**Background**

A firm that rents therapy equipment to clinics and to stroke patients at home needs a hand rehabilitation robotic glove. The set has a powered glove for a weak left hand, a sensing glove for the sound right hand, and a desktop console with a touchscreen. The powered hand copies the sound one. Sets change hands often, are dropped on tables and pulled by their leads, and are fitted by hurried staff.

**Goals**

- Drive each of the five digits separately, both ways.
- Close to a fist: 70° at the knuckle, 90° and 60° at a finger's outer joints; 50° and 70° on the thumb.
- Carry 0.25 kg at each fingertip.
- Close all five digits together within 3 s.
- Let the hand go when power fails or the stop is pressed.
- Change the powered glove without tools.

**Constraints**

- Volume: 3,000 sets a year. Factory cost: at most €450 a set.
- Hand: adult, 218 mm round the palm, 100 mm from middle knuckle to fingertip, finger joints up to 70 mm round.
- On the hand: at most 250 g. Whole set: at most 3.5 kg.
- Console: at most 350 mm deep, 280 mm wide and 150 mm high, measured without plugs and leads.
- The powered hand may rest 1.1 m from the console.
- Supply: external 12 V, 5 A medical adapter with a 5.5 × 2.1 mm plug; 37 W running.
- The empty powered glove stands upright on the table, stable on a 5° slope.
- Indoor use, wiped with disinfectant between users. IEC 60601-1 applies.
- The maker assembles medical devices and has electronics, sewing and machining in house. Its suppliers cover printing, casting, moulding, extrusion, sheet metal, turning, textiles and catalogue parts.

The designer's answer:

**What the hand asks for**

The hardest case is the middle finger with its knuckle at 70° and its outer joints straight: 0.25 kg × 9.81 × 0.100 m = 0.245 N m at its knuckle. The index needs 0.22, the ring 0.23, the little finger 0.19 and the thumb 0.15 N m. The other cases are a sudden power cut with the hand closed, and a tug on the lead.

**1. Air moves the fingers, and the wearer's joints are the pivots**

A linkage with a gearmotor for each digit could give this torque. But its pivots must be set to each new hirer's joints, and a high-ratio gear holds the finger when power fails. Cables pulled from the console need a pull each way and have the same gears behind them. I choose a soft air tube on the back of each digit. It needs no alignment and goes limp when vented.

**2. One stock tube a digit**

A moulded bellows would need a tool for each length. The cost aim decides for corrugated TPU tube, 16 mm outside and 10 mm bore, cut off the coil by the number of folds. It runs unbroken from behind the knuckle to the tip inside a knitted finger cot, also a stock item. The folds have a free pitch of 2.8 mm but are fitted shut at 2.5 mm on a straight finger, so vacuum cannot bend a finger backward.

**3. Saddles lift the tube to get the torque**

- The mean tube area is 133 mm². At 150 kPa it pushes with 20 N.
- A cord along both sides of the digit pulls back as hard. The distance between tube and cord is the lever.
- With the tube flat on the strap and the cords at the strap's surface, the lever is 8.5 mm: 0.17 N m, too little.
- Three TPU saddles over each knuckle hold the tube 14 mm above the cords: 20 N × 14 mm = 0.28 N m. Every straight digit has this, against a need of 0.245 at most.
- At the outer joints, where the cords run down onto the stall's sides, the lever is about 16 to 20 mm, so they get at least 0.3 N m.

At 70° the cords press inward with 20 N × 1.22 rad = 24 N, and the tube thrusts outward as hard. Both meet in the saddles, not in the hand. The cord is 1 mm UHMWPE, rated 900 N; at the 190 kPa relief pressure each side carries 13 N.

**4. A metal plate for the roots**

Each tube's root pushes 14.7 mm above the middle of the plate on the back of the hand: 20 N × 14.7 mm = 0.29 N m at every stroke. A root's land is 17 mm wide, less two 3 mm cord holes. At 2 mm thick that gives 290 / (11 × 2² / 6) = 40 MPa. ABS would be near its strength at each stroke. Aluminium 5052-H32 stands about 117 MPa in fatigue. Doubled at the edge of a hole, the stress is 80 MPa, but 107 MPa at the 200 kPa still to come. That limit is for 500 million full reversals. Vacuum reverses the stress by only a third, so 2 mm still serves. The plate is laser-cut and its thumb wing is bent on a brake. The sensing glove has no such load, so its plate has the same outline in ABS sheet.

**5. Cloth that fits without adjustment**

- Back and palm are stretch laminate, shaped on a last.
- Finger stalls start 17 mm beyond the knuckle, clear of the web.
- A firm woven strap, 20 mm wide, ties each stall to the back. One die cuts all ten straps, which serves the cost aim.
- The wrist strap opens fully, which clears the way in for a stiff hand.
- A moulded TPU cover with a 2 mm wall snaps onto each plate by four studs.

**6. Five bend sensors, not fourteen**

The joints of a digit share one air channel, so a sensor at each joint would give signals that nothing can use. One resistive film a digit is enough. Its tail is bonded to the plate and the rest slides in the knitted skin. In a fist it draws back and no longer reads a finger's last joint, which follows the middle one. I accept that.

**7. Two pumps and a valve for each digit**

Some fingers close while others open, so pressure and vacuum are needed together. One pump between the two galleries starves when one side has no air to give. Two 12 V diaphragm pumps, 0.85 A each, serve two galleries in a milled aluminium manifold. One 3/3 valve a digit fills, holds or empties it. There is no brake; the air shut in holds a digit part way.

The stop key cuts the valve supply and the pump relay's coil. All digits then fall to the vacuum gallery, and a normally open valve vents that to the air, even if the relay sticks.

**8. A wedge-shaped console**

The touchscreen's glass is 150 mm tall. Upright in a frame it would break the 150 mm height limit, and flat it is hard to read from a chair. It slopes at 30°, with the pumps behind it and the valves beneath. Two ABS shells, 2.5 mm thick, meet 28 mm above the table. The volume pays for their moulds. EPDM sleeves and foam pads keep the pumps off the shell.

**9. Hose and leads that survive a tug**

Five 3 mm air tubes run in one 11 mm jacket, 1.3 m long. A clamp on the load plate takes its pull. At the console the relief pressure pushes the plug out with 5 × 12.6 mm² × 0.19 MPa = 12 N. Three sprung catches hold it with about 40 N, then let go to a hand's pull. The sensing glove has a four-core cable, and a clamp at the glove takes its pull. With a plug that locks, a tug on this lead could drag the console off the table onto someone's feet. So it has a break-away plug, which pulls free at 20 N or less; the controller must then vent the powered hand, by firmware that isn't in the model yet. A tug on the hose can drag the console too, as 40 N is more than the whole set weighs (2.8 kg × 9.81 = 27 N). The lower shell therefore has a lug at the rear, in line with the hose's plug and with a fifth foot under it. A G-clamp from the box grips it to the table's edge, at some cost and about 0.3 kg. Tightened by hand to 200 N, with a friction of 0.3 above and below the lug, it holds 2 × 0.3 × 200 N = 120 N. If it is left off, a tug can still bring the console down, so the screen is to ask for it at each start. Hurried staff can ignore that: the hazard stays open until a switch at the lug, not yet drawn, bars the start without the clamp. A drop can break the lug: at 40 MPa its root bears 44 × 4² / 6 × 40 = 4,700 N mm, which is 130 N at its end, 36 mm out. A falling console brings more, so the lug needs ribs to the rear wall before drops onto it are tested. Inside the console, the 5 V lead to that socket and the screen's 12 V lead have different connectors, so they cannot be swapped.

**Making**

- Injection moulding: shells, socket, seal plate, plug parts, covers, oval inserts, saddles, root fittings, tip caps, clamps.
- Steel-rule dies: straps, flat cloth, stall patterns, sensor plate, labels, screen tape, pump pads.
- Shaping on lasts: back and palm panels, cuffs, tabs, finger pockets.
- Cut from stock: finger sleeves, pump sleeves, couplings.
- Laser and brake: load plate, pump straps.
- Milling: manifold.
- Turning: stand.
- Reflow: three circuit boards.
- Bought: pumps, valves, touchscreen, stop key, corrugated tube, finger cots, bend sensors, O-rings, connectors, screws, feet and the table clamp.

**Assembly and service**

1. Sew panels, web and straps to each back, then the plate, then the palm.
2. Sew on stalls, saddles and empty skins, and thread the cords.
3. Bond and whip each tube onto its end fittings, leak-test it, and draw it into the finished skin. No needle comes near it.
4. Bond the roots to the plate, knot the cords with the digits straight, then fit air tubes and hose clamp.
5. Close the plug, snap on the cover, and sew on the cuff.
6. On the sensing glove, slide in the films, fit board and lead, close its cover and sew on its cuff.
7. Slide the glove socket into its guides in the lower shell, and screw in pumps, valves and boards. Plug in the screen with the upper shell on edge beside it, then close with four screws from below.
8. Check the relief pressure, calibrate the sensors, and test finger order and venting.

For service, the glove unplugs by hand, and four screws open the console.

**Check against the brief**

The model that follows still lacks the stronger pressure pump with its relief setting, the lug's ribs and switch, and the firmware, which must be in before it is released.

- Separate digits, driven both ways: met, with five channels. Opening is weak: 60 kPa × 133 mm² × 14 mm = 0.11 N m, which will not open a strongly cramped hand. The buyer must say how stiff a hand it has to open; more torque takes taller saddles.
- Fist angles: to be tested.
- 0.25 kg (2.45 N) at each fingertip: missed in the worst pose. The straight middle finger gets 2.8 N. Folds and knit take an estimated third of the push at full curl, but the fingertip is then 49 mm from the knuckle, which leaves about 3.8 N. With the knuckle at 70° and the outer joints held straight, only about 1.9 N is left. The loss is to be tested. With a third of 20 N lost, the knuckle needs (0.245 N m / 14 mm + 6.7 N) / 133 mm² = 182 kPa. The working pressure must go up to 200 kPa, with a stronger pressure pump and a higher relief setting. The pumps as drawn leave nothing of the 37 W for it, so the vacuum pump may have to slow down meanwhile; closing time and power have to be worked out again.
- All digits closed in 3 s: 2.5 s estimated, to be tested. Three digits take about 1.5 s.
- Letting go: provided by the valves' rest state; the time is to be tested.
- Glove change without tools: met; the plug comes out by hand at about 40 N, and the wrist strap has hook tape.
- Mass: about 170 g on the hand. The set is about 2.8 kg; with 0.2 kg of hose and leads and 0.3 kg of table clamp it comes to 3.3 kg. That is without the external adapter and its cord; if they count as part of the set, their 0.4 kg or so brings it to 3.7 kg, over the limit. The buyer is to be asked; if they count, 0.2 kg must come off, starting with the manifold's solid block. All are estimates to be weighed.
- Console: met, at 336 × 238 × 133 mm with the lug for the table clamp, against 350 × 280 × 150 mm; the lead's socket adds under 5 mm to the depth.
- Reach: met, 1.3 m of hose for 1.1 m.
- Power: 12 V × 3.1 A = 37 W running with the pumps as drawn. Pump starts can reach 4.1 A, within the adapter's 5 A. The jack takes its 5.5 × 2.1 mm plug. Both currents are to be checked with the stronger pump.
- Stand: tips at an estimated 9°, to be tested. A heavy-base glass cylinder can break in rental use and cut someone. The stand is turned from aluminium in the same shape, which at 2.7 against 2.5 g/cm³ stands as firmly, with 313 g, but costs more.
- Disinfectant on ABS, TPU and cloth, drops onto a table, and IEC 60601-1: to be tested.
- €450: not costed; parts, labour and moulds must be priced before release. Stock tube and finger cots, the shared strap die and the shared pumps serve it.
- Hand: cut to the given size; the fit is to be tested.
- Other limits: one hand size, and only the left hand is driven. The powered glove has no joint sensors; air pressure alone tells how far a digit has closed. A stiff hand falsifies that, so copying the sound hand isn't shown; if trials find it poor, the driven digits need bend sensors too.

design.py (build123d, millimetres) builds the pieces and their assembly, and ends with product, the parts list, where each made piece names the folder of its shop programs. Its other words: bodies: what moves as one, the first standing still; joins: how the copies of a body hold; joints: a tree, each at 0 in the pose drawn; holds_by: the pair that keeps a setting, or hand, or load; flexible: thin and springy; cables: drawn only; order: each copy with the way it comes from, and how far; show: about six seconds of the product at work; flexes: a piece that bends as the hinge; slings: cloth or cord fast to two bodies; in_place: wound, tied or threaded where it sits; yearly: how many are made in a year; spec: the ratings, loads, sizes and flows of such a product; drives: what moves each axis; tools: tool points with their payload. Part 1 of 3:

FILE: design.py
"""Pneumatic hand rehabilitation robot: console, powered left glove on its stand, hose, and the sensor glove for the right hand."""

import math
from functools import cache

from build123d import *


# ---------------------------------------------------------------- gloves
# A glove's frame: Z toward the fingertips from the cover's wrist edge, +Y toward the palm, +X toward the left hand's thumb.
GLOVE = Pos(-10, -16, 143) * Rot(0, -6, 0)
CLOTH = 1.5  # stretch laminate
# digit: knuckle (x, y, z), splay, roll, lengths of the phalanges, bend of each joint as it stands. Both gloves fit the same hand.
DIGITS = {
    "thumb": ((55.5, 9, 45), 31.5, 27, (32, 28), (0, 0)),
    "index": ((25, 0, 72), 9.5, 0, (43, 25, 23), (0, 0, 0)),
    "middle": ((2, 0, 74), 3.5, 0, (47, 29, 24), (0, 0, 0)),
    "ring": ((-20, 0, 70), -3, 0, (44, 27, 24), (70, 85, 0)),
    "little": ((-41, 0, 64), -5, 0, (35, 20, 21), (70, 70, 0)),
}
FINGERS = list(DIGITS)[1:]
FLEXION = {"thumb": {"MCP": 50, "IP": 70}, **{d: {"MCP": 70, "PIP": 90, "DIP": 60} for d in FINGERS}}
# Along a digit, lengths count from the knuckle with the digit straight, and heights from the knuckle's axis toward the back of the hand.
ROOT_A, ROOT_B = {"thumb": 10.5, "index": 10.5, "middle": 10.5, "ring": 9.5, "little": 9.5}, 9.5  # half width and half depth of a digit where it joins the hand
# Inside, the sleeves are 69, 69, 66 and 58 round, for middle joints of up to 67, 68, 65 and 56; the thumb's pocket is 71 round, for 70.
SLEEVE_D, SLEEVE_CLOTH = {"index": 24, "middle": 24, "ring": 23, "little": 20.5}, 1
POCKET_D = {"thumb": 25.5, "index": 22.5, "middle": 22.5, "ring": 21.5, "little": 19}
STALL_D, STALL_TOP = {**POCKET_D, **SLEEVE_D}, 10  # a stall where the digit goes in, and the height of its back
MOUTH, SEAM_LAP = 17, 6  # a stall starts beyond the digit's web; the allowance of a seam
SPLITS = {"thumb": (28, 33), "index": (29, 33), "middle": (28, 33), "ring": (24, 33), "little": (21, 28)}  # where the first drawn length of tube and skin ends, length of the last
TIP_ROOM = 1
# the hand: z, x from, x to, back, palm, y of the widest line, fullness of back and palm (2 is an ellipse)
HAND = [
    (-68, -23.2, 29, -10.1, 42.1, 16, 2, 2),
    (-62, -22.6, 29.6, -10.1, 42.1, 16, 2, 2),
    (-52, -23, 31.5, -10.5, 42.5, 16, 2, 2),
    (-36, -27.5, 35, -10.5, 42.7, 15, 2.2, 2.1),
    (-20, -34, 39, -10.5, 42.7, 12, 2.5, 2.1),
    (-5, -44, 42, -10.5, 40, 8, 3.2, 2.1),
    (10, -47, 44, -10.5, 31, 5, 4, 2.3),
    (26, -49, 47, -10.3, 23, 5, 4, 2.8),
    (42, -51, 55, -8, 20, 5, 4, 3.2),
    (58, -52.5, 63, -7.5, 18, 5, 4, 3.6),
]
BACK = -10.4  # y of the flat back of the hand
HAND_RIM, HAND_SEAM, HAND_THUMB = 50, 3.5, 59  # where the back and the palm end: z, y, x
# The back ends at the heel of the hand, 203 round inside, and only the palm runs on under the cuff: with the cuff undone, the wrist lies open.
BACK_CUFF, PALM_CUFF = -14, -66
# A strap of firm woven polyester ties each stall to the glove's back: (half width, length from the knuckle) of its corners
KNUCKLE_STRAP, KNUCKLE_CLOTH = [(8, -36), (10, -14), (10, 12), (5.5, 16), (5.5, 27)], 1
KNUCKLE_ZONE = 20  # the length of it that bends over the knuckle
# The thumb web laps the back, and lies under the straps of index and thumb: x, z and radius of each corner.
WEB, WEB_AT, WEB_TILT = [(31, 42, 1), (51, 40, 1), (61, 58, 3), (60, 68, 0.6), (45.5, 62.5, 7), (37, 78, 1), (31, 78, 1)], (31, -9.7), 10
# The cuff, in rows as for the hand, is a strap that wraps wrist and hose. It is sewn to the palm. Its ends meet under the tab,
# which is sewn to one of them and hooks onto the other; drawn tight, they slide over each other by up to 40.
CUFF_CLOTH = 3
CUFF = [(-82, -28, 36, -26.5, 45.6, 12, 2.2, 2.1), (-42, -35, 42, -26.5, 45.6, 11, 2.2, 2.1), (-2, -47, 47, -26.5, 45.6, 9, 2.3, 2.1)]
CUFF_Z = (-72, -12)
CUFF_GAP, CUFF_OPENS = 2, Pos(2, -26.5)  # between its ends
TAB = (-20, 14)  # the hook tape runs from this x on the back to this y on the thumb's side
STRAP_END = [(-7, -10, 0.6), (14, -10, 6), (14, 10, 6), (-7, 10, 0.6)]  # the tab is pulled open by this, which laps it by 7
STRAP_END_AT = Pos(40.8, TAB[1] - CUFF_CLOTH, -60) * Rot(0, 8.4, 0) * Rot(-90, 0, 0)

# actuators: one corrugated tube a digit, in one seamless knitted skin with a closed end
SKIN_D, SKIN_CLOTH, SKIN_SINK = 17.5, 0.7, 0.25  # polyester round its girth, elastane along it; the stitches draw it into the sleeve
SKIN_SEAT = SKIN_D / 2 - SKIN_SINK  # an actuator's axis above what it lies on
RIPPLE, BENT_RIPPLE = 0.08, 0.18  # how far the knit sinks in between the folds, slack and stretched
BELLOWS_D, BELLOWS_BORE, BELLOWS_WALL = 16, 10, 0.5  # stock tube of TPU, Shore 90 A
# The tube is straight, with a free pitch of 2.8. On a straight finger it is fitted with its folds shut, so vacuum cannot bend a finger backward.
FOLD_PITCH, FOLD_CREST, FOLD_ROOT = 2.5, 2.4, 0.5
ROOT = {"thumb": 16, **dict.fromkeys(FINGERS, 22)}  # where an actuator starts behind its knuckle
# Root fittings, tip caps and clamps are TPU, Shore 70 D. Each end of a tube is bonded onto a spigot, and whipped behind the spigot's bead.
FLANGE, SPIGOT_D, SPIGOT_WALL, BEAD, SPIGOT_FOLDS, TWINE = 2, 10.3, 1.3, 0.25, 3, 0.5
CAP_RIM = 0.75
TONGUE = (10, 15, 1.6)  # width, length, thickness
CLEAT_L, CLEAT_SLOT = 9, 1.1  # a cleat on each side of the tongue covers a stay's hole in the plate; its slot passes the cord, but not the knot, 3 across
TUBE_SOCKET, SOCKET_WALL, BOND = 5, 1.2, 0.05  # an air tube is solvent-bonded so deep, with this play
GLOVE_TUBE, HOSE_D = 3, 11
STAY_D, STAY_HOLES, STAY_LANDING = 1, (6.5, 5.5), 40  # cord; its holes beside a tongue and behind the plate's edge; how far round from the back it meets its stall
# Three saddles stand on the strap over each knuckle of the powered glove. The skin is stitched into their cradles and the stays run through their eyes,
SADDLE, SADDLE_WRAP, SADDLE_LIP, SADDLE_STITCHES = (18, 3), 60, 0.9, (2.2, 5.8)  # width and thickness; how far the cradle reaches round each side; x of the thread's holes in foot and cradle
EYE_D, EYE_AT, STAY_LEVER = 1.4, (7, 1.6), 14  # an eye beside the middle and above the strap; the tube's axis above the eyes
SADDLES = [k * KNUCKLE_ZONE / 2 for k in (-1, 0, 1)]
RAMP, POCKET_STEP = (12, 36), 3  # a tube comes down onto its stall here, held half way by a low saddle; and from the sleeve onto the pocket over this length
LOW_SADDLE, STRAP_TOP = sum(RAMP) / 2, ROOT_B + KNUCKLE_CLOTH
ROOT_LIFT = {1: STRAP_TOP + EYE_AT[1] + STAY_LEVER, -1: STRAP_TOP + SKIN_SEAT}  # a skin's axis over the knuckle, on the powered and the sensor glove
# the load plate, with a wing that is bent down under the thumb's actuator
PLATE_T, PLATE_BEND, PLATE_HOLE, PLATE_CORNER = 2, 4, 3, 1.2
PLATE_LAND, PLATE_FLANK = 8.5, 11.1  # half width of the edge that a root fitting bears on, between the fingers and beside the little one
PLATE_REAR = [(-48.5, 20), (-37, 3), (34, 3)]
WING_PLATE, WING_SLIT = (20, 11.1), 3.5  # width along the thumb, reach beyond the thumb's axis; the gap to the ear on each side of it
PLATE_EARS = (17, 5, 13.5)  # how far the rear and the front ear reach out beside the wing, and the front one along the thumb
STITCH_HOLES = [(-38, 15), (-22, 8), (18, 8), (20, 29), (-27, 22), (-28.5, 29), (-9, 34), (11, 36)]
HOSE_Y = BACK - PLATE_T - HOSE_D / 2
CLAMP_Z, CLAMP_L, CLAMP_T, CLAMP_FOOT, BITE = 3.5, 4.5, 1.2, 6, 0.6  # hose and lead are gripped so much under their size
HOSE_FEET_L = 14  # the feet of the hose's clamp run on beyond its bridge, so that a pull does not peel them

# the cover
COVER_WALL, COVER_TOP = 2, {hand: -lift - 11 for hand, lift in ROOT_LIFT.items()}
COVER_PLAN = [(-48, 0), (30, -1), (44, -6), (84, 22), (58, 50), (35, 64.5), (-15, 67), (-60, 62), (-60, 0)]
COVER_SIDE = (-48.5, -5, 10)  # x of the little finger's side at the wrist edge, its splay, its radius
WING_RISE, WING_SIDE, WING_FALL, WING_BLEND, WING_ROUND = {1: 37, -1: 30.5}, 23, 35, 25, 8  # from the thumb's axis; the wing's slope
# Four posts stand on the plate, and their barbed studs snap through it where it overhangs the hand
STUDS, POST_D, POST_RIB, STUD_BARB = [(-43.3, 21.5), (-33, 8), (29, 7.7), (37, 45.5)], 5, 1.2, (0.4, 1.2)  # x and z; how far a barb catches, and its length
COVER_TAB, COVER_TAB_Y = (24, 48), 3  # between these z the little finger's flank runs down onto the glove's side, and is stitched flat to it
COVER_EDGE, ARCH_PLAY, WING_RIM = 2.5, 0.15, 1
SHUT_OFF = 3  # the lean of edges along which a mould's halves shut: the arches and steps of this rim, and the flanks of the socket's catches
INSERT, THUMB_INSERT, INSERT_SEAT = (42, 9, 2.4), (34, 8, 2), 0.7  # length, width, dome
INSERTS = [(-39, 35, -5), (-19, 35.5, -2), (2, 36, 3), (22, 35.5, 8)]  # x, z, splay
THUMB_INSERT_AT = {1: (-3.5, -21), -1: (1.5, -21)}  # across and along the thumb
TACK, TACK_BITE, THREAD_D = (-21, -23.5, -26), 3, 0.6  # three black stitches over the rim of the sensor cover's wing: where along the thumb, how far from the rim

# the stand: an aluminium cup whose heavy base keeps the empty glove upright on a slope of 9 degrees
STAND_D, STAND_WALL, STAND_H, STAND_BASE = 50, 5, 120, 25

# The sensor glove, a right hand, is held up by its wearer, who moves its digits. It has the powered glove's straps, stalls and skins.
# Wadding keeps those skins round and presses each bend sensor onto its finger; it isn't drawn
SENSOR_GLOVE = Pos(241, 27, 247) * Rot(0, 0, -40) * Rot(0, -83.5, 0) * Rot(0, 0, 84)
WORN = {"thumb": 16, "index": -27, "middle": -21}  # the bend of the knuckles that stand otherwise than on the powered glove
# Each film is as long as its skin takes. In a fist it slides back by 24 at most, and still ends 10 or more beyond the middle joint.
FILM_L = {"thumb": 74, "index": 112, "middle": 112, "ring": 112, "little": 95}
FILM, FILM_TAIL, FILM_RAMP = (6, 0.5), 6, 10  # a bend sensor, how much of it is bonded to the plate, and how much slopes down from there
SENSOR_PALM_CUFF = -24
SENSOR_CUFF = [(-78, -37, 47, -35, 44, 4, 2.2, 2.2), (-40, -40, 47, -27, 45.6, 4, 2.2, 2.3), (-2, -47, 47, -19, 44.2, 4, 2.4, 2.4)]
SENSOR_CUFF_Z, SENSOR_CUFF_OPENS = (-68, -10), Pos(47, 4) * Rot(0, 0, 90)
SENSOR_BOARD, SENSOR_BOARD_AT, SENSOR_CABLE = (56, 26, 1), (0, 23), 5
SENSOR_PLUG, SENSOR_PADS = (0, 2.6), [(x, 9.5) for x in (-22, -11, 0, 11, 22)]  # cable and bend sensors on that board
SENSOR_NOTCH = (12, 12)  # the lead's header faces into this notch, on the clamp's axis and 15 from it

# ---------------------------------------------------------------- console
# Its frame: origin on the table under the middle of the front wall, +X out of that wall.
CONSOLE = Pos(-27, -168, 0)
DEPTH, WIDTH, WALL, DRAFT = 300, 238, 2.5, 1.5  # rear and underside
FEET, PARTING = 3, 28
FLOOR = FEET + WALL
SLOPE, FRONT_H, RIDGE_X, BACK_SLOPE = 30, 50, -146, 12
RIDGE_R, REAR_R, SIDE_R, CORNER_R, FRONT_R, BASE_R = 24, 30, 16, 18, 4, 6
ROOF_DISH, ROOF_DISH_AT, ROOF_DISH_R = (76, 96, 2), (-52, -40), 8  # the sunk panel behind the ridge
GLASS, GLASS_R, GLASS_FROM, GLASS_ROOM = (150, 204, 2), 9, 5, 0.5  # down the slope, across, thick
LCD, LCD_SHIFT = (100, 165, 11), -14  # the standard outline of a 7 inch panel, with its driver board
LCD_SOCKET, LCD_SOCKET_AT = (6, 12.5, 7), (-40, -62)  # JST XH, 4 poles
TAPE, TAPE_T, TAPE_W = (GLASS[0] - 1, GLASS[1] - 1, GLASS_R - 0.5), 0.5, 5
WINDOW, WINDOW_SHIFT = (130, 182), -3
LEDGE_R = 1.5  # where the ledge under the glass runs into the front wall and the roof
KEY_AT, KEY_D, KEY_THREAD = (49.5, 75), 14, 10
SCREEN = Pos(0, 0, FRONT_H) * Rot(0, SLOPE, 0) * Pos(-GLASS_FROM - GLASS[0] / 2, 0)  # the middle of the glass's face

# inside the console, all
SCREW_D, SCREW_HOLE, PILOT, BOSS_D, RIB_T, ROOT_R = 2.9, 3.3, 2.3, 5.8, 1.5, 0.6
TOWERS, TOWER_DROP, WELL_D = [(x, y) for x in (-45, -262) for y in (-99, 99)], 19, 6.8
LUG, LUG_AT = (36, 44, 4), (-318, 49)  # reach, width, thickness; a table clamp grips it, in line with the hose's plug and over a foot of its own
FOOT_PLACES, FOOT_D = [*((x, y) for x in (-24, -280) for y in (-80, 80)), LUG_AT], 16
LIP_T, LIP_H, LIP_PLAY, LEAD_IN = 1.2, 2.5, 0.2, 0.5  # the lower shell's lip runs in a rebate all round the upper one
TOWER_CUP = (6.3, 8.7, 2.5)  # takes the roof's boss: across at the bottom and at the top, depth
PUMP_X, PUMP_Y, PUMP_Z = (-170, -250), 25, 32  # pressure and vacuum pump: where head meets motor
MOTOR, PUMP_HEAD, PUMP_PORT = (38, 60), (40, 40), (4.5, 9, 10)  # port: d, height, offset
PUMP_INLET, PUMP_ROOM = -1, 2  # the side of the head, along X, that takes air in; how far a pump stays off the ribs, on its rubber
COUPLING = (7, 4, 15)  # silicone tube from a pump to its filter or silencer: outside, bore, length
PUMP_PAD = (30, 8, 8)  # foam under a pump's head, squeezed to 5.5 as the strap draws the pump down
PUMP_SLEEVE, SLEEVE_BORE, SLEEVE_Y, CRADLE_PITCH = (46, 40), 37, 55, 26
STRAP_W, STRAP_T, STRAP_R, STRAP_Z, STRAP_HOLE, STRAP_HOLES, STRAP_L, STRAP_SQUEEZE = 20, 1, 1, 20, 3.5, 68, 78, 1
VENTS, VENT = [(x + k * 7, y) for x, y in ((PUMP_X[0], -1), (PUMP_X[1], -1), (-85, -68)) for k in range(-3, 4)], (2.5, 34)  # air comes in under the pumps and the screen
OUTLET_SLOTS, OUTLET_SLOT = [(-281, 6 * k) for k in range(-2, 13)], (16, 2.5)  # and leaves by the rear shoulder, as does the buzzer's sound
MANIFOLD, MANIFOLD_AT, MANIFOLD_SCREWS = (32, 104, 22), (-85, 38, 16), 92
VALVE, VALVE_COIL, COIL_PITCH, VALVE_PITCH, VALVE_SCREWS = (32, 15, 10), (9, 15, 24), 9.6, 16, 25
GALLERY_X, GALLERY_Z, GALLERY_D, OUTLET_Z, OUTLET_D, VALVE_PORT = 6, 15.5, 5, 6, 4.2, 2
GALLERY_THREAD, OUTLET_THREAD, VALVE_THREAD = (6, 9), (5, 8), (3, 7)  # size, depth
THREAD_L = {5: 6, 6: 7}  # of the fittings
VALVE_DRILL = (2.5, 9.5)
NIPPLE_L = 12
BOARD_Z, BOARD_T, BOARD_MARGIN = 13.5, 1.6, 5
CONTROL_BOARD, CONTROL_AT = (100, 70), (-162, -68)
POWER_BOARD, POWER_AT = (50, 64), (-243, -57)
CONTROL_PLUGS = {"link": (-43, 0), "screen": (44, 6), "glove": (44, -12), **{f"valve {k}": (-33 + 13.5 * k, -29) for k in range(6)}}
PRESSURE_SENSORS = [(-28 + 14 * k, 26) for k in range(5)]
POWER_PLUGS = {"supply": (-19, 8), "stop": (-19, -18), "link": (20, -12.25), "pump 0": (8, 27), "pump 1": (-7, 27)}
SWITCH_Y, JACK_Y, LEAD_SOCKET_Y, PANEL_Z = -38, -68, -50, 17.5
SWITCH_HOLE, JACK_HOLE, LEAD_HOLE = (19.2, 13), 8.2, 12.2

# the hose plug; its Z points away from the console
PLUG_Y = 49
PLUG = CONSOLE * Pos(0, PLUG_Y, PARTING) * Rot(0, 90, 0)
GRIP_D, GRIP_L, GRIP_BORE, RIBS, RIB_PITCH, RIB_RUN_OUT = 38, 36, 33, 8, 4.2, 0.7
BOOT_L, BOOT_D, BOOT_END, BOOT_NECK = 42, 36, 15, 6
HOSE_START = GRIP_L + 26  # where the jacket ends in the boot
NOSE_D, NOSE_L, NOSE_BORE = 31, 15, 26.6  # it shrouds the spigots
# Five spigots at the relief pressure push the plug out with 12 N. Three arms, each 7 N at 0.65 of lift and 18 MPa,
# hold it by 45 degree ramps with 39 N, the O-rings' friction apart, and let it go to a hand's pull.
CATCHES, CATCH_Z, CATCH, SOCKET_ARM, ARM_T = (60, 180, 300), -2.4, 0.65, 8.2, (1.85, 1.15)
CATCH_WINDOW = 1.9  # the width of the opening at each arm's foot
PORTS, PORT_CIRCLE, PORT_D, PORT_L, PORT_BORE, PORT_FACE = 5, 14, 4, 7, 1.8, -7
KEY, INSERT_KEY, INSERT_RIM = (3, 1.4), 2, (2, 1.6)  # width and height on the nose; width inside
O_RING, O_RING_SEAT = (4, 1.5), (6.4, 1.9)  # squeezed 18 %, the groove 78 % full
ISLAND_D, ISLAND_WALL, ISLAND_TOP, SEAL_PLATE_T, PEG_D, PEGS = 26, 1.6, 3, 1.5, 2.5, ((0, 0), (10, 0))
SOCKET_PLATE, SOCKET_D, SOCKET_L, CONSOLE_TUBE = (43, 48), 36, 21, 4
LABEL, LABEL_T, LABEL_WRAP = (25, 42), 0.25, 320


# ---------------------------------------------------------------- shared shapes
def oval(place, a, b):
    """An elliptic face across the Z of place."""
    return place * Face(Wire([Edge.make_ellipse(a, b)]))


def block(low, high):
    """A box between two corners."""
    return Solid.make_box(*(h - l for l, h in zip(low, high)), Plane(low))


def core_pin(place, d, length):
    """The room of a mould's pin along the Z of place: d across at its tip, which is there."""
    return Solid.make_cone(d / 2, d / 2 + length * math.tan(math.radians(0.6)), length, Plane(place))


def heading(place):
    return Plane(place).z_dir


def corner(bend, radius):
    """What a rounded bend takes from each of its legs."""
    return radius * math.tan(math.radians(abs(bend)) / 2)


def bends(digit, hand=1):
    """How a digit's joints stand, on the left hand (1) or the right (-1)."""
    first, *others = DIGITS[digit][4]
    return WORN.get(digit, first) if hand < 0 else first, *others


def read_off(rows, x, eased=False):
    """The value at x of a table of (x, value), level beyond its ends."""
    for (a, low), (b, high) in zip(rows, rows[1:]):
        if x < b:
            share = max(x - a, 0) / (b - a)
            return low + (high - low) * ((1 - math.cos(math.pi * share)) / 2 if eased else share)
    return rows[-1][1]


def stall_axis(digit):
    return STALL_TOP - STALL_D[digit] / 2


def stall_end(digit):
    return sum(DIGITS[digit][3]) + TIP_ROOM


def pocket_mouth(digit):
    return MOUTH if digit == "thumb" else stall_end(digit) - SPLITS[digit][1]


def zones(digit, hand=1):
    """Each joint as it stands: where it is, the length that bends, the bend, and the height of the line that keeps its length.
    That line is the strap at the knuckle, and the stall's axis, bent to a radius of one diameter, at the outer joints."""
    (first, *outer), lengths = bends(digit, hand), DIGITS[digit][3]
    return [(0, KNUCKLE_ZONE, first, ROOT_B + KNUCKLE_CLOTH / 2),
            *((sum(lengths[:k]), math.radians(bend) * STALL_D[digit], bend, stall_axis(digit)) for k, bend in enumerate(outer, 1))]


def station(digit, hand, s, height=0):
    """The frame, seen from the knuckle, to which the pose takes a place on the straight digit."""
    place, done = Pos(), 0
    for middle, length, bend, neutral in zones(digit, hand):
        start = middle - length / 2
        if bend and s > start:
            along, centre = min(s - start, length), length / math.radians(bend) - neutral
            place, done = place * Pos(0, centre, start - done) * Rot(-bend * along / length, 0, 0) * Pos(0, -centre), start + along
    return place * Pos(0, -height, s - done)


def pivot(digit, hand, joint):
    """The line about which a joint turns from its pose to straight. A straight knuckle of the powered glove turns about its stays."""
    middle, length, bend, neutral = zones(digit, hand)[joint]
    below = length / math.radians(bend) - length / 2 / math.tan(math.radians(bend) / 2) if bend else 0
    if hand > 0 and joint == bend == 0:
        neutral = STRAP_TOP + EYE_AT[1]
    return station(digit, hand, middle - length / 2, neutral - below) * Pos(0, 0, length / 2)


def lift(digit, hand, s):
    """The height of a skin's axis."""
    rows = [(RAMP[0] if hand > 0 else KNUCKLE_STRAP[-1][1], ROOT_LIFT[hand]), (RAMP[1], STALL_TOP + SKIN_SEAT)]
    if digit in SLEEVE_D:
        edge = pocket_mouth(digit) + SEAM_LAP
        rows += [(edge, STALL_TOP + SKIN_SEAT), (edge + POCKET_STEP, stall_axis(digit) + POCKET_D[digit] / 2 + SKIN_SEAT)]
    return read_off(rows, s, eased=True)


def on_axis(digit, hand, s):
    return station(digit, hand, s, lift(digit, hand, s))


def splits(digit):
    """Tube, skin and film are each one length. They are drawn in a part to each joint, between these places, so that they can move"""
    first, last = SPLITS[digit]
    return [-ROOT[digit], *sorted({first, stall_end(digit) - last}), sum(DIGITS[digit][3]) - SKIN_D / 2 - CAP_RIM]


def stretched(digit, hand, under):
    """A table of (place on the straight digit, length as it stands) for the line that runs so far under a skin's axis."""
    rows, gain = [(-2 * ROOT[digit],) * 2], 0
    for middle, length, bend, neutral in zones(digit, hand):
        if bend:
            rows.append((middle - length / 2, middle - length / 2 + gain))
            gain += math.radians(bend) * (lift(digit, hand, middle) - under - neutral)
            rows.append((middle + length / 2, middle + length / 2 + gain))
    return [*rows, (stall_end(digit), stall_end(digit) + gain)]


def knuckle(digit, hand=1):
    """A digit's frame at its knuckle, on the left hand (1) or the right (-1)."""
    (x, y, z), splay, roll = DIGITS[digit][:3]
    return Pos(hand * x, y, z) * Rot(0, hand * splay, 0) * Rot(0, 0, hand * roll)


def on_back(digit, x, s):
    """The (x, z) of a point that lies x beside a left digit's axis and s beyond its knuckle."""
    point = (Pos(*DIGITS[digit][0]) * Rot(0, DIGITS[digit][1], 0) * Pos(x, 0, s)).position
    return point.X, point.Z


def limb_section(row, inset):
    """A superellipse across the hand."""
    z, x0, x1, back, palm, mid, back_n, palm_n = row
    points = []
    for k in range(28):
        c, s = math.sin(2 * math.pi * k / 28), math.cos(2 * math.pi * k / 28)
        depth, n = (palm - mid, palm_n) if s > 0 else (mid - back, back_n)
        reach = (abs(c) ** n + abs(s) ** n) ** (-1 / n)
        points.append(((x0 + x1) / 2 + ((x1 - x0) / 2 - inset) * reach * c, mid + (depth - inset) * reach * s, z))
    return Face(Wire([Edge.make_spline(points, periodic=True, parameters=list(range(29)))]))


def limb(rows, inset=0):
    with BuildPart() as part:
        loft([limb_section(row, inset) for row in rows])
    return part.part


# ---------------------------------------------------------------- glove bodies
@cache
def hand(inset):
    """The hand with the roots of its five digits; with inset = CLOTH, the last that its panels are shaped on."""
    with BuildPart() as part:
        add(limb(HAND, inset))
        for digit in DIGITS:
            full = -30 if digit == "thumb" else 42 - DIGITS[digit][0][2]
            rows = ((full - 22, 3.5), (full, 0), (20 if digit == "thumb" else 0, 0))
            loft([oval(knuckle(digit) * Pos(0, 0, s), ROOT_A[digit] - inset - less, ROOT_B - inset - less) for s, less in rows], ruled=True)
        with BuildSketch(Plane(knuckle("thumb") * Rot(0, -90, 0))):  # the flat under the load plate's wing
            rear = -ROOT["thumb"] - FLANGE - WING_PLATE[0] - 1 - inset / 2
            Polygon((rear, BACK + inset), (rear - 15, BACK + inset - 15), (MOUTH, BACK - 15), (MOUTH, BACK + inset), align=None)
        extrude(amount=25, both=True, mode=Mode.SUBTRACT)
    return part.part


@cache
def hand_skin():
    with BuildPart() as part:
        add(hand(0))
        add(hand(CLOTH), mode=Mode.SUBTRACT)
    return part.part


def panel(y0, y1, cuff_end, right=False):
    with BuildPart() as part:
        add(hand_skin())
        add(block((-60, y0, cuff_end), (HAND_THUMB, y1, HAND_RIM)), mode=Mode.INTERSECT)
        if right:
            mirror(about=Plane.YZ, mode=Mode.REPLACE)
    return part.part


def make_glove_back():
    return panel(-20, HAND_SEAM, BACK_CUFF)


def make_glove_palm():
    return panel(HAND_SEAM, 50, PALM_CUFF)


def make_sensor_back():
    return panel(-20, HAND_SEAM, BACK_CUFF, right=True)


def make_sensor_palm():
    return panel(HAND_SEAM, 50, SENSOR_PALM_CUFF, right=True)


def cut_out(outline, thickness):
    """Flat cloth; each corner of its outline has a radius."""
    with BuildPart() as part:
        with BuildSketch() as sketch:
            Polygon(*[(x, y) for x, y, _ in outline], align=None)
            for x, y, radius in outline:
                fillet(sketch.vertices().sort_by_distance((x, y, 0))[0], radius)
        extrude(amount=thickness)
    return part.part


def make_thumb_web():
    return cut_out(WEB, CLOTH)


def knuckle_outline():
    """From the back's rim to where the straps bend."""
    front = [on_back(digit, side * PLATE_LAND, -KNUCKLE_ZONE / 2) for digit in FINGERS for side in (1, -1)]
    return [(x, z, 0.5) for x, z in (*front, (front[-1][0], HAND_RIM), (front[0][0], HAND_RIM))]


def make_knuckle_panel():
    return cut_out(knuckle_outline(), CLOTH)


def cuff_gap(place):
    """Between the strap's ends, whose inner edges are rounded so that they slide over each other."""
    half, radius = CUFF_GAP / 2, CUFF_CLOTH + 0.2
    with BuildPart() as part:
        with BuildSketch(Plane(place * Pos(0, 0, -77))) as gap:
            Polygon((half, -8), (half, CUFF_CLOTH), (6, CUFF_CLOTH + 1), (6, 8), (-6, 8), (-6, CUFF_CLOTH + 1), (-half, CUFF_CLOTH), (-half, -8), align=None)
            fillet(gap.vertices().filter_by_position(Axis.Y, CUFF_CLOTH - 0.1, CUFF_CLOTH + 0.1), radius)
        extrude(amount=74)
    return part.part


def band(rows, ends, opens=None, right=False):
    """The cuff, a strap round the wrist that opens; or, with no opening, the tab that lies on it."""
    tab = opens is None
    with BuildPart() as part:
        add(limb(rows, -CLOTH if tab else 0))
        add(limb(rows, 0 if tab else CUFF_CLOTH), mode=Mode.SUBTRACT)
        add(block((TAB[0] if tab else -60, -60, ends[0]), (60, TAB[1] if tab else 60, ends[1])), mode=Mode.INTERSECT)
        if not tab:
            add(cuff_gap(opens), mode=Mode.SUBTRACT)
        if right:
            mirror(about=Plane.YZ, mode=Mode.REPLACE)
    return part.part


def make_cuff():
    return band(CUFF, CUFF_Z, CUFF_OPENS)


def make_cuff_tab():
    return band(CUFF, CUFF_Z)


def make_strap_end():
    return cut_out(STRAP_END, CUFF_CLOTH)


def make_sensor_cuff():
    return band(SENSOR_CUFF, SENSOR_CUFF_Z, SENSOR_CUFF_OPENS, right=True)


def make_sensor_cuff_tab():
    return band(SENSOR_CUFF, SENSOR_CUFF_Z, right=True)


# ---------------------------------------------------------------- straps and stalls, the same for both gloves
def knuckle_strap(bend):
    """Box-stitched onto back and knuckle panel over 26, with its end under the plate, and onto its stall over 10."""
    flat = Pos(0, KNUCKLE_CLOTH / 2) * Rot(90, 0, 0) * cut_out(strap_outline(), KNUCKLE_CLOTH)
    half = KNUCKLE_ZONE / 2
    with BuildPart() as part:
        add(flat)
        if bend:
            hinge = Axis((0, KNUCKLE_ZONE / math.radians(bend), -half), (-math.copysign(1, bend), 0, 0))
            split(bisect_by=Plane.XY.offset(-half), keep=Keep.BOTTOM)
            revolve(part.faces().sort_by(Axis.Z)[-1], hinge, abs(bend))
            add((Pos(0, 0, -KNUCKLE_ZONE) * flat.split(Plane.XY.offset(half))).rotate(hinge, abs(bend)))
    return part.part


def strap_outline():
    return [(way * x, s, 1) for way in (1, -1) for x, s in KNUCKLE_STRAP[::way]]


def make_knuckle_strap():
    return knuckle_strap(0)


def make_curled_strap():
    return knuckle_strap(bends("ring")[0])


def make_thumb_strap():
    return knuckle_strap(WORN["thumb"])


def make_index_strap():
    return knuckle_strap(WORN["index"])


def make_middle_strap():
    return knuckle_strap(WORN["middle"])


def sleeve_course(digit):
    """A sleeve's straight before the middle joint, its bend there, and its straight beyond; together they are its cut length."""
    middle, length, bend, _ = zones(digit)[1]
    return middle - length / 2 - MOUTH, bend, pocket_mouth(digit) + SEAM_LAP - middle - length / 2


def sleeve(digit):
    """Seamless knitted tube, which gives by a fifth round a swollen finger. Its end laps over the pocket."""
    (first, bend, last), d = sleeve_course(digit), SLEEVE_D[digit]
    with BuildPart() as part:
        with BuildSketch():
            Circle(d / 2)
            Circle(d / 2 - SLEEVE_CLOTH, mode=Mode.SUBTRACT)
        extrude(amount=first)
        wall, hinge = part.faces().sort_by(Axis.Z)[-1], Axis((0, d, first), (-1, 0, 0))
        if bend:
            revolve(wall, hinge, bend)
        extrude(wall.rotate(hinge, bend), last)
    return part.part


def make_index_sleeve():
    return sleeve("index")


def make_middle_sleeve():
    return sleeve("middle")


def make_ring_sleeve():
    return sleeve("ring")


def make_little_sleeve():
    return sleeve("little")


def finger_last(digit, inset, past=10):
    """A straight fingertip."""
    radius, straight = POCKET_D[digit] / 2 - inset, stall_end(digit) - pocket_mouth(digit) - POCKET_D[digit] / 2
    with BuildPart() as part:
        with BuildSketch(Plane.XZ):
            with BuildLine():
                Polyline((0, straight + radius), (0, -past), (radius, -past), (radius, straight))
                CenterArc((0, straight), radius, 0, 90)
            make_face()
        revolve(axis=Axis.Z)
    return part.part


def pocket(digit):
    """One flat pattern, folded along one side and sewn round the tip and down the other. It is the thumb's whole stall."""
    with BuildPart() as part:
        add(finger_last(digit, 0, 0))
        add(finger_last(digit, CLOTH), mode=Mode.SUBTRACT)
    return part.part


def make_thumb_pocket():
    return pocket("thumb")


def make_tip_pocket():
    return pocket("index")


def make_ring_pocket():
    return pocket("ring")


def make_little_pocket():
    return pocket("little")


# ---------------------------------------------------------------- actuators
SPIGOT_L = SPIGOT_FOLDS * FOLD_PITCH + 0.5


@cache
def crests(digit, hand):
    """For each joint, the middles of the crests over it, along the tube's underside. The first folds are held on a spigot; the others share what a bend adds."""
    table, ends, out = stretched(digit, hand, BELLOWS_D / 2), splits(digit), []
    for a, b in zip(ends, ends[1:]):
        held = 0 if out else SPIGOT_FOLDS
        free, start = round((b - a) / FOLD_PITCH) - held, read_off(table, a) + held * FOLD_PITCH
        out.append([*(start + FOLD_PITCH * k for k in range(-held, 0)), *(start + (read_off(table, b) - start) * k / free for k in range(free + 1))])
    return out


def hollow(digit, hand, outside, inside, closed=False):
    """A tube on a skin's axis, open or with a round end. Each ring of its two walls is (length along the tube's underside, diameter)."""
    table = [row[::-1] for row in stretched(digit, hand, BELLOWS_D / 2)]
    faces, rims = [], []
    for wall in (outside, inside):
        places = [on_axis(digit, hand, read_off(table, along)) for along, _ in wall]
        rings = [Edge.make_circle(d / 2, Plane(place)) for place, (_, d) in zip(places, wall)]
        faces += [Face.make_surface_from_curves(a, b) for a, b in zip(rings, rings[1:])]
        rims.append(rings[:1] if closed else (rings[0], rings[-1]))
        if closed:
            faces.append(places[-1] * Face.revolve(Edge.make_circle(wall[-1][1] / 2, Plane.XZ, 0, 90), 360, Axis.Z))
    with BuildPart() as part:
        add(Solid(Shell([*faces, *(Face.make_surface_from_curves(a, b) for a, b in zip(*rims))])))
    return part.part


def folds(places, inset):
    """The rings of the corrugated wall; with inset = its thickness, those of its inside."""
    crest, root = BELLOWS_D - 2 * inset, BELLOWS_BORE + 2 * (BELLOWS_WALL - inset)
    land, gap = FOLD_CREST / 2 - inset, FOLD_ROOT / 2 + inset
    rows = [row for a, b in zip(places, places[1:]) for row in ((a + land, crest), ((a + b) / 2 - gap, root), ((a + b) / 2 + gap, root), (b - land, crest))]
    return [(places[0], crest), *rows, (places[-1], crest)]


def bellows(digit, joint):
    """The stretch of a digit's tube over one joint, as air and cloth hold it. It starts a fold before that of its skin"""
    rows = crests(digit, 1)
    places = [*[rows[joint - 1][-2]] * bool(joint), *rows[joint][:-1], *rows[joint][-1:] * (joint == len(rows) - 1)]
    return hollow(digit, 1, folds(places, 0), folds(places, BELLOWS_WALL))


def skin(digit, hand, joint):
    """The stretch of a digit's skin over one joint."""
    places, closed = crests(digit, hand)[joint], joint == len(FLEXION[digit]) - 1
    sink = BENT_RIPPLE if bends(digit, hand)[joint] > 0 else RIPPLE
    rows = [(places[0], 0), *(row for a, b in zip(places, places[1:]) for row in (((a + b) / 2, sink), (b, 0))), *[(places[-1] + CAP_RIM, 0)] * closed]
    return hollow(digit, hand, *([(along, SKIN_D - 2 * (deep + inset)) for along, deep in rows] for inset in (0, SKIN_CLOTH)), closed)


def saddle(s, eyes):
    """It stands on y = 0, and its cradle follows the skin at that place. Thread through its holes lashes it to the strap and to both flanks of the skin"""
    (width, thick), wrap = SADDLE, math.radians(SADDLE_WRAP)
    rear, height = (lift("index", 1, s + way * thick / 2) - STRAP_TOP for way in (-1, 1))
    lip, top = SKIN_SEAT * math.sin(wrap) + SADDLE_LIP, height - SKIN_SEAT * math.cos(wrap)
    foot, cradle = SADDLE_STITCHES
    holes = [(foot, EYE_AT[1]), (cradle, height - math.sqrt((SKIN_SEAT + EYE_AT[1]) ** 2 - cradle**2)), *[EYE_AT] * eyes]
    with BuildPart() as part:
        with BuildSketch() as face:
            Polygon((-width / 2, 0), (-lip, -top), (lip, -top), (width / 2, 0), align=None)
            fillet(face.vertices(), 0.5)
        extrude(amount=thick, dir=(0, 0, 1))
        loft([oval(place, SKIN_SEAT, SKIN_SEAT) for place in (Pos(0, -rear), Pos(0, -height, thick))], ruled=True, mode=Mode.SUBTRACT)
        with Locations(*[(side * x, -y) for x, y in holes for side in (-1, 1)]):
            Hole(EYE_D / 2)
    return part.part


def make_saddle():
    return saddle(0, eyes=True)


def make_low_saddle():
    return saddle(LOW_SADDLE, eyes=False)


def turned(*points):
    """A profile of (radius, z) turned about Z."""
    with BuildPart() as part:
        with BuildSketch(Plane.XZ):
            Polygon(*points, align=None)
        revolve(axis=Axis.Z)
    return part.part


def spigot(way, sunk):
    """It runs from sunk behind the tube's end into the tube, and its bead lies under the third crest."""
    outer, inner = SPIGOT_D / 2, SPIGOT_D / 2 - SPIGOT_WALL
    profile = [(outer + 0.12, -sunk), (outer - 0.05, SPIGOT_L - 1.1), (outer - 0.05 + BEAD, SPIGOT_L - 0.7), (outer - 0.4, SPIGOT_L), (inner + 0.08, SPIGOT_L), (inner - 0.08, -sunk)]
    return turned(*((radius, way * z) for radius, z in profile))


def make_tip_cap():
    """Closes the tube. It is bonded into the skin's closed end, whose seams carry its push and pull to the tip pocket"""
    radius = SKIN_D / 2 - SKIN_CLOTH - 0.03
    with BuildPart() as part:
        with BuildSketch(Plane.XZ):
            with BuildLine():
                for r in (radius, radius - SPIGOT_WALL):
                    CenterArc((0, CAP_RIM), r, 0, 90)
                Polyline((radius, CAP_RIM), (radius, 0), (radius - SPIGOT_WALL + 0.02, 0), (radius - SPIGOT_WALL, CAP_RIM))
                Line((0, CAP_RIM + radius), (0, CAP_RIM + radius - SPIGOT_WALL))
            make_face()
        revolve(axis=Axis.Z)
        add(spigot(-1, CAP_RIM + radius - 2))
    return part.part


def tube_boss(place, tube, length):
    """The boss round a bonded tube, which narrows along the Z of place."""
    top = tube / 2 + SOCKET_WALL
    return Solid.make_cone(top + length * math.tan(math.radians(1)), top, length, Plane(place))


TUBE_SEAT = Pos(0, 0, -FLANGE - 1) * Rot(180, 0, 0)  # where the air tube ends in a root fitting


def make_root_fitting():
    """Takes the air tube. The leg under its flange is bonded against the load plate's edge, and its tongue on top of the plate.
    The stay's two knots lie on its cleats, and draw it down harder as the tube pushes harder"""
    (width, length, thick), (beside, behind), sole = TONGUE, STAY_HOLES, ROOT_LIFT[1] + BACK - PLATE_T
    with BuildPart() as part:
        with BuildSketch():
            Circle(SKIN_D / 2)
            Rectangle(2 * PLATE_LAND, sole, align=(Align.CENTER, Align.MIN))
            Rectangle(width, ROOT_LIFT[1] - STRAP_TOP - 0.2, align=(Align.CENTER, Align.MIN))
        extrude(amount=-FLANGE)
        add(spigot(1, 0))
        for across, along in ((width, length), (2 * PLATE_LAND, CLEAT_L)):
            with BuildSketch(Plane.XY.offset(-FLANGE)):
                with Locations((0, sole - thick / 2)):
                    Rectangle(across, thick)
            extrude(amount=-along, taper=0.6)
        with BuildSketch(Plane.XZ.offset(-sole)):  # the slots open to the rear, along the mould's pull
            with Locations(*[(side * beside, (PLATE_HOLE - STAY_D) / 2 - behind - FLANGE) for side in (-1, 1)]):
                Circle(CLEAT_SLOT / 2)
                Rectangle(CLEAT_SLOT, CLEAT_L, align=(Align.CENTER, Align.MAX))
        extrude(amount=thick, mode=Mode.SUBTRACT)
        add(tube_boss(Pos(0, 0, -FLANGE) * Rot(180, 0, 0), GLOVE_TUBE, TUBE_SOCKET + 1))
        # a gusset from the boss to the tongue's end carries the tube's push, 0.37 N m at relief, into the plate
        for z, top, web in ((0, GLOVE_TUBE / 2, 2.4), (TUBE_SOCKET, GLOVE_TUBE / 2 + 0.3, 2.28), (length - 1, sole - thick - 0.5, 2.08)):
            with BuildSketch(Plane.XY.offset(-FLANGE - z)):
                with Locations((0, top)):
                    Rectangle(web, sole - thick / 2 - top, align=(Align.CENTER, Align.MIN))
        loft(ruled=True)
        add(core_pin(TUBE_SEAT, GLOVE_TUBE + BOND, TUBE_SOCKET), mode=Mode.SUBTRACT)
        Cylinder((GLOVE_TUBE - 1) / 2, 2 * (FLANGE + 1), mode=Mode.SUBTRACT)
    return part.part


def whipping():
    """Twine in the root of a fold"""
    with BuildPart() as part:
        Torus(BELLOWS_BORE / 2 + BELLOWS_WALL + TWINE / 2 - 0.05, TWINE / 2)
    return part.part


# ---------------------------------------------------------------- under the cover
ON_BACK = Pos(0, BACK) * Rot(90, 0, 0)  # its X and Y are the glove's X and Z, its Z points out of the back of the hand
WING_ANGLE = DIGITS["thumb"][2]
WING_SLOPE = math.radians(WING_ANGLE)
CREASE_X = (-BACK + (BACK - DIGITS["thumb"][0][1]) * math.cos(WING_SLOPE)) / math.sin(WING_SLOPE)  # where wing and back meet, beside the thumb's axis
# on the plate, where the bend starts at the wing's front edge; X runs out along the wing
CREASE = Pos(*on_back("thumb", CREASE_X - corner(WING_ANGLE, PLATE_BEND), -ROOT["thumb"] - FLANGE)) * Rot(0, 0, -DIGITS["thumb"][1])
WING_ALLOWANCE = WING_SLOPE * (PLATE_BEND + PLATE_T / 2)
# from the bend's end to the thumb's axis
WING_AXIS = (DIGITS["thumb"][0][1] - BACK) * math.sin(WING_SLOPE) - CREASE_X * math.cos(WING_SLOPE) - corner(WING_ANGLE, PLATE_BEND)


def plate_outline():
    """The load plate before its wing is bent, with a land for each root fitting, and an ear on each side of the wing for the cover's studs."""
    (width, reach), axis, (rear, front, ahead) = WING_PLATE, WING_ALLOWANCE + WING_AXIS, PLATE_EARS
    wing = [tuple((CREASE * Pos(x, y)).position)[:2] for x, y in ((rear, -width - WING_SLIT), (-3, -width - WING_SLIT), (-3, -width), (axis + reach, -width),
                                                                 (axis + reach, 0), (-3, 0), (-3, WING_SLIT), (front, WING_SLIT), (front, ahead))]
    ear = on_back("index", PLATE_LAND + 1, -ROOT["index"] + 4)
    return [*PLATE_REAR, *wing, ear, *(on_back(digit, side * (PLATE_FLANK if (digit, side) == ("little", -1) else PLATE_LAND), -ROOT[digit] - FLANGE) for digit in FINGERS for side in (1, -1))]


def plate_holes():
    """For the stitches, for the cover's studs, and for a stay on each side of each root fitting."""
    beside, behind = STAY_HOLES
    wing = [tuple((CREASE * Pos(WING_ALLOWANCE + WING_AXIS + side * beside, y)).position)[:2] for side in (1, -1) for y in (-behind, behind - WING_PLATE[0])]
    return [*STITCH_HOLES, *STUDS, *wing, *(on_back(digit, side * beside, -ROOT[digit] - FLANGE - behind) for digit in FINGERS for side in (1, -1))]


def plate_flat():
    with BuildSketch() as flat:
        Polygon(*plate_outline(), align=None)
        fillet(flat.vertices(), PLATE_CORNER)
        with Locations(*plate_holes()):
            Circle(PLATE_HOLE / 2, mode=Mode.SUBTRACT)
    return flat.sketch


def make_load_plate():
    """Aluminium sheet that carries the roots of all five actuators and their stays, and spreads their moment over the back of the hand.
    Its edges are tumbled round for stays and stitches, and fittings and clamp are bonded to its fresh anodising with two-part polyurethane"""
    flat, hinge = plate_flat(), Axis((CREASE * Pos(0, 0, -PLATE_BEND)).position, Plane(CREASE).y_dir)
    rest, wing = (flat & CREASE * Pos(x, -WING_PLATE[0] / 2) * Face.make_rect(100, WING_PLATE[0] + 2) for x in (50, 50 + WING_ALLOWANCE))
    bent = CREASE * Pos(0, 0, -PLATE_BEND) * Rot(0, WING_ANGLE, 0) * Pos(-WING_ALLOWANCE, 0, PLATE_BEND) * CREASE.inverse()
    with BuildPart() as part:
        extrude(flat - rest, PLATE_T, dir=(0, 0, 1))
        revolve(CREASE * Pos(0, -WING_PLATE[0] / 2, PLATE_T / 2) * Rot(0, 90, 0) * Face.make_rect(PLATE_T, WING_PLATE[0]), hinge, WING_ANGLE)
        extrude(bent * wing, PLATE_T, dir=heading(bent))
    return part.part


def make_sensor_plate():
    """Carries the sensor board, the lead's clamp and the tails of the bend sensors, so that none moves against another"""
    with BuildPart() as part:
        add(make_load_plate())
        mirror(about=Plane.YZ, mode=Mode.REPLACE)
    return part.part


def clamp(d, length=CLAMP_L):
    """A bridge over a hose or lead that runs along Z; its feet, at y = 0, are bonded to the plate, and the jacket is bonded in it."""
    bore = d - BITE
    with BuildPart() as part:
        with BuildSketch() as end:
            with Locations((0, -CLAMP_T / 2)):
                Rectangle(bore + 2 * (CLAMP_T + CLAMP_FOOT), CLAMP_T)
            for grow, mode in ((CLAMP_T, Mode.ADD), (0, Mode.SUBTRACT)):
                Rectangle(bore + 2 * grow, bore / 2, align=(Align.CENTER, Align.MAX), mode=mode)
                with Locations((0, -bore / 2)):
                    Circle(bore / 2 + grow, mode=mode)
            split(bisect_by=Plane.XZ)
        extrude(end.sketch, amount=length, dir=(0, 0, 1), taper=0.6)
    return part.part


def make_hose_clamp():
    """Takes the hose's pull off the five tubes. Beyond the bridge its walls slope down onto the feet, under the tubes that fan out"""
    with BuildPart() as part:
        add(clamp(HOSE_D, HOSE_FEET_L))
        with BuildSketch(Plane.YZ):
            Polygon((-2 * HOSE_D, CLAMP_L), ((BITE - HOSE_D) / 2, CLAMP_L), (-CLAMP_T, HOSE_FEET_L), (-2 * HOSE_D, HOSE_FEET_L), align=None)
        extrude(amount=HOSE_D, both=True, mode=Mode.SUBTRACT)
    return part.part


def make_lead_clamp():
    """Takes the lead's pull off the sensor board's plug"""
    return clamp(SENSOR_CABLE)


# ---------------------------------------------------------------- cover
WING = Pos(*DIGITS["thumb"][0]) * Rot(0, DIGITS["thumb"][1], 0)  # Z along the thumb


def cover_plan(inset):
    """The cover's outline, seen from the back of the hand."""
    with BuildSketch() as plan:
        Polygon(*COVER_PLAN, align=None)
        for point, radius in zip(COVER_PLAN[1:7], (40, 0, 0, 60, 22, 250)):
            if radius:
                fillet(plan.vertices().sort_by_distance((*point, 0))[0], radius)
        if inset:
            offset(amount=-inset, kind=Kind.INTERSECTION)
    return Plane.XZ * plan.sketch

def cover_body(inset, hand):
    """The cover's outside, open toward the palm; with inset = the wall, the room under it. Both are drawn left-handed, each to its own glove's height."""
    roll = math.radians(WING_FALL)
    top, rise, side = COVER_TOP[hand] + inset - DIGITS["thumb"][0][1], WING_RISE[hand] - inset, WING_SIDE - inset
    crease, shoulder = ((rise + top * math.cos(roll)) / math.sin(roll), top), (side, (side * math.sin(roll) - rise) / math.cos(roll))
    with BuildPart() as part:
        with BuildSketch(Plane(WING)) as wing:
            Polygon((-140, 20), (-140, top), crease, shoulder, (side, 20), align=None)
            fillet(wing.vertices().sort_by_distance((*crease, 0))[0], WING_BLEND - inset)
            fillet(wing.vertices().sort_by_distance((*shoulder, 0))[0], WING_ROUND - inset)
        extrude(amount=120, both=True)
        with BuildSketch(Plane(Pos(COVER_SIDE[0], COVER_TOP[hand]) * Rot(0, COVER_SIDE[1], 0))) as flank:
            Polygon((inset, 60), (inset, inset), (160, inset), (160, 60), align=None)
            fillet(flank.vertices().sort_by_distance((0, 0, 0))[0], COVER_SIDE[2] - inset)
        extrude(amount=120, both=True, mode=Mode.INTERSECT)
        extrude(cover_plan(inset), amount=40, both=True, mode=Mode.INTERSECT)
        ends = [f for f in part.faces() if abs(f.normal_at().Y) < 1e-3 and abs(f.normal_at().Z) > 0.55 and f.bounding_box().min.Y < -8]
        rim = [e for f in ends for e in f.edges() if sum(e.is_same(g) for h in ends for g in h.edges()) == 1 and e.bounding_box().min.Y < 20]
        fillet(rim, COVER_EDGE - inset)
    return part.part


@cache
def cover_seat():
    """What lies under the cover's rim: the hand, its wrist and the load plate."""
    y, flare = DIGITS["thumb"][0][1], (40 - BACK) * math.tan(math.radians(SHUT_OFF))
    with BuildPart() as part:
        with BuildSketch(Plane(WING)):
            Polygon((-160, 40), (-160, -6 - y), (-16, -6 - y), (2, -4.5 - y), (16, WING_RIM - y), (80, WING_RIM - y), (80, 40), align=None)
        extrude(amount=130, both=True)
        with BuildSketch(Plane.XY.offset(-30)) as wrist:
            Polygon((-46 - flare, 40), (-46, BACK), (44, BACK), (44 + flare, 40), align=None)
            fillet(wrist.vertices().group_by(Axis.Y)[0], 10)
        extrude(amount=44)
        with BuildSketch(Plane.XZ.offset(1 - BACK)):
            Polygon((-80, 12), (36, 12), (36, 90), (-80, 90), align=None)
        extrude(amount=-40, taper=-SHUT_OFF)
        with BuildSketch(Plane.YZ.offset(COVER_SIDE[0])) as tab:
            Polygon((BACK - 2, COVER_TAB[0] - 2), (COVER_TAB_Y, COVER_TAB[0]), (COVER_TAB_Y, COVER_TAB[1]), (BACK - 2, COVER_TAB[1] + 2), align=None)
            fillet(tab.vertices().group_by(Axis.X)[-1], 3)
        extrude(amount=40, both=True, mode=Mode.SUBTRACT)
    return part.part


def cover_arch(place, d, length, lean=0):
    """A round-topped opening along the Z of place, whose flanks spread toward the hand; one of them may lean further."""
    with BuildPart() as part:
        with BuildSketch(Plane(place)):
            Circle(d / 2)
            for angle in (-SHUT_OFF, max(lean, SHUT_OFF)):
                Rectangle(d, 20, rotation=angle, align=(Align.CENTER, Align.MIN))
        extrude(amount=length)
    return part.part


def cover_arches(hand):
    """Over the five actuators, and over the hose. The thumb's arch also clears its saddles."""
    return [*(cover_arch(knuckle(digit) * Pos(0, -ROOT_LIFT[hand], -14) * Rot(0, 0, -roll), SKIN_D + 2 * ARCH_PLAY, 24, roll * (hand > 0)) for digit, (_, _, roll, _, _) in DIGITS.items()),
            cover_arch(Pos(0, HOSE_Y, -6), HOSE_D + 0.6, 11)]


def insert_places(hand, side):
    """On that glove's cover, drawn left-handed (side 1) or right-handed (-1)."""
    ((x, y, z), splay), (across, along) = DIGITS["thumb"][:2], THUMB_INSERT_AT[hand]
    wing = Pos(side * x, y, z) * Rot(0, side * splay, 0) * Rot(0, 0, side * WING_FALL) * Pos(side * across, -WING_RISE[hand], along)
    return [place * Rot(90, 0, 0) for place in (*(Pos(side * x, COVER_TOP[hand], z) * Rot(0, side * splay, 0) for x, z, splay in INSERTS), wing)]


@cache
def cover_outside(hand):
    with BuildPart() as part:
        add(cover_body(0, hand))
        for place, (length, width, _) in zip(insert_places(hand, 1), [INSERT] * 4 + [THUMB_INSERT]):
            with BuildSketch(Plane(place * Pos(0, 0, -INSERT_SEAT))):
                Ellipse(width / 2 + 0.05, length / 2 + 0.05)
            extrude(amount=2, mode=Mode.SUBTRACT)
    return part.part


def cover_posts(hand):
    """Each runs from the roof to its shoulder on the plate; the barb under the plate is soft, and strips from the mould."""
    neck, (catch, length), high = PLATE_HOLE / 2 - 0.05, STUD_BARB, 30
    with BuildPart() as stud:
        add(turned((0, -length), (neck - 0.4, -length), (PLATE_HOLE / 2 + catch, -0.3), (PLATE_HOLE / 2 + catch, -0.05), (neck, -0.05), (neck, PLATE_T),
                   (POST_D / 2, PLATE_T), (POST_D / 2 + high * math.tan(math.radians(0.6)), high), (0, high)))
        with BuildSketch():  # four thin ribs, so that the cover's face doesn't sink
            for angle in (45, -45):
                Rectangle(2 * POST_D, POST_RIB, rotation=angle)
        extrude(amount=high, both=True, mode=Mode.INTERSECT)
    with BuildPart() as part:
        add([ON_BACK * Pos(x, z) * stud.part for x, z in STUDS])
        add(cover_body(COVER_WALL - 0.5, hand), mode=Mode.INTERSECT)
    return part.part


def cover(hand):
    with BuildPart() as part:
        add(cover_outside(hand))
        add(cover_body(COVER_WALL, hand), mode=Mode.SUBTRACT)
        add(cover_seat(), mode=Mode.SUBTRACT)
        add(cover_arches(hand), mode=Mode.SUBTRACT)
        add(cover_posts(hand))
        if hand < 0:
            mirror(about=Plane.YZ, mode=Mode.REPLACE)
    return part.part


def make_cover():
    return cover(1)


def make_sensor_cover():
    return cover(-1)


def insert(length, width, dome):
    radius = (width**2 / 4 + dome**2) / (2 * dome)
    with BuildPart() as part:
        with BuildSketch(Plane.XY.offset(dome - radius)):
            Ellipse(radius, radius * length / width)
            split(bisect_by=Plane.YZ)
        revolve(axis=Axis((0, 0, dome - radius), (0, -1, 0)), revolution_arc=180)
        split(bisect_by=Plane.XY)
        extrude(part.faces().sort_by(Axis.Z)[0], INSERT_SEAT)
    return part.part


def make_insert():
    return insert(*INSERT)


def make_thumb_insert():
    return insert(*THUMB_INSERT)


def make_stand():
    radius = STAND_D / 2
    with BuildPart() as part:
        add(turned((0, 0), (radius - 0.3, 0), (radius, 0.3), (radius, STAND_H), (radius - STAND_WALL, STAND_H), (radius - STAND_WALL, STAND_BASE), (0, STAND_BASE)))
        fillet(part.edges().group_by(Axis.Z)[-1] + part.edges().filter_by_position(Axis.Z, STAND_BASE - 1, STAND_BASE + 1), 2)
    return part.part


# ---------------------------------------------------------------- the sensor glove's electrics
TAIL_LIFT = PLATE_T - BACK + FILM[1] / 2
FILM_UNDER = math.sqrt((SKIN_D / 2 - SKIN_CLOTH) ** 2 - (FILM[0] / 2) ** 2) - FILM[1] / 2 + SKIN_SINK / 2  # a film lies so far under its skin's axis, its edges bedded in the knit


def film_ends(digit):
    """Where a film starts, passes from joint to joint (two folds before its skin does) and ends, along its own length as it lies."""
    table, start = stretched(digit, -1, FILM_UNDER), -ROOT[digit] - FLANGE - FILM_TAIL
    end = start + FILM_L[digit]
    return [start, *(along - 2 * FOLD_PITCH for s in splits(digit)[1:-1] if (along := read_off(table, s)) < end - FOLD_PITCH), end]


def bend_sensor(digit, joint):
    """The stretch of a flat resistive film over one joint. Its tail is bonded to the plate, and the rest slides on the floor of the skin"""
    table, (start, end), tail = [row[::-1] for row in stretched(digit, -1, FILM_UNDER)], film_ends(digit)[joint:joint + 2], -ROOT[digit] - FLANGE
    steps = round((end - start) / FOLD_PITCH)
    places = [read_off(table, start + (end - start) * k / steps) for k in range(steps + 1)]
    with BuildPart() as part:
        loft([station(digit, -1, s, read_off([(tail, TAIL_LIFT), (tail + FILM_RAMP, lift(digit, -1, s) - FILM_UNDER)], s, eased=True)) * Face.make_rect(*FILM) for s in places], ruled=True)
    return part.part


def make_sensor_board():
    """Five dividers and a small controller"""
    with BuildPart() as part:
        with BuildSketch():
            RectangleRounded(*SENSOR_BOARD[:2], 2)
            with Locations((SENSOR_PLUG[0], -SENSOR_BOARD[1] / 2)):
                RectangleRounded(SENSOR_NOTCH[0], 2 * SENSOR_NOTCH[1], 1, mode=Mode.SUBTRACT)
        extrude(amount=SENSOR_BOARD[2])
    return part.part


# ---------------------------------------------------------------- console
RIDGE_H = FRONT_H - RIDGE_X * math.tan(math.radians(SLOPE))


def roof_at(x):
    """The height of the console's top."""
    return RIDGE_H - abs(x - RIDGE_X) * math.tan(math.radians(SLOPE if x > RIDGE_X else BACK_SLOPE))


def footprint(inset):
    """The console's outline at the parting."""
    with BuildSketch(Plane.XY.offset(PARTING)) as outline:
        with Locations((-DEPTH / 2, 0)):
            Rectangle(DEPTH - 2 * inset, WIDTH - 2 * inset)
        fillet(outline.vertices().group_by(Axis.X)[-1], CORNER_R - inset)
        fillet(outline.vertices().group_by(Axis.X)[0], SIDE_R - inset)
    return outline.sketch
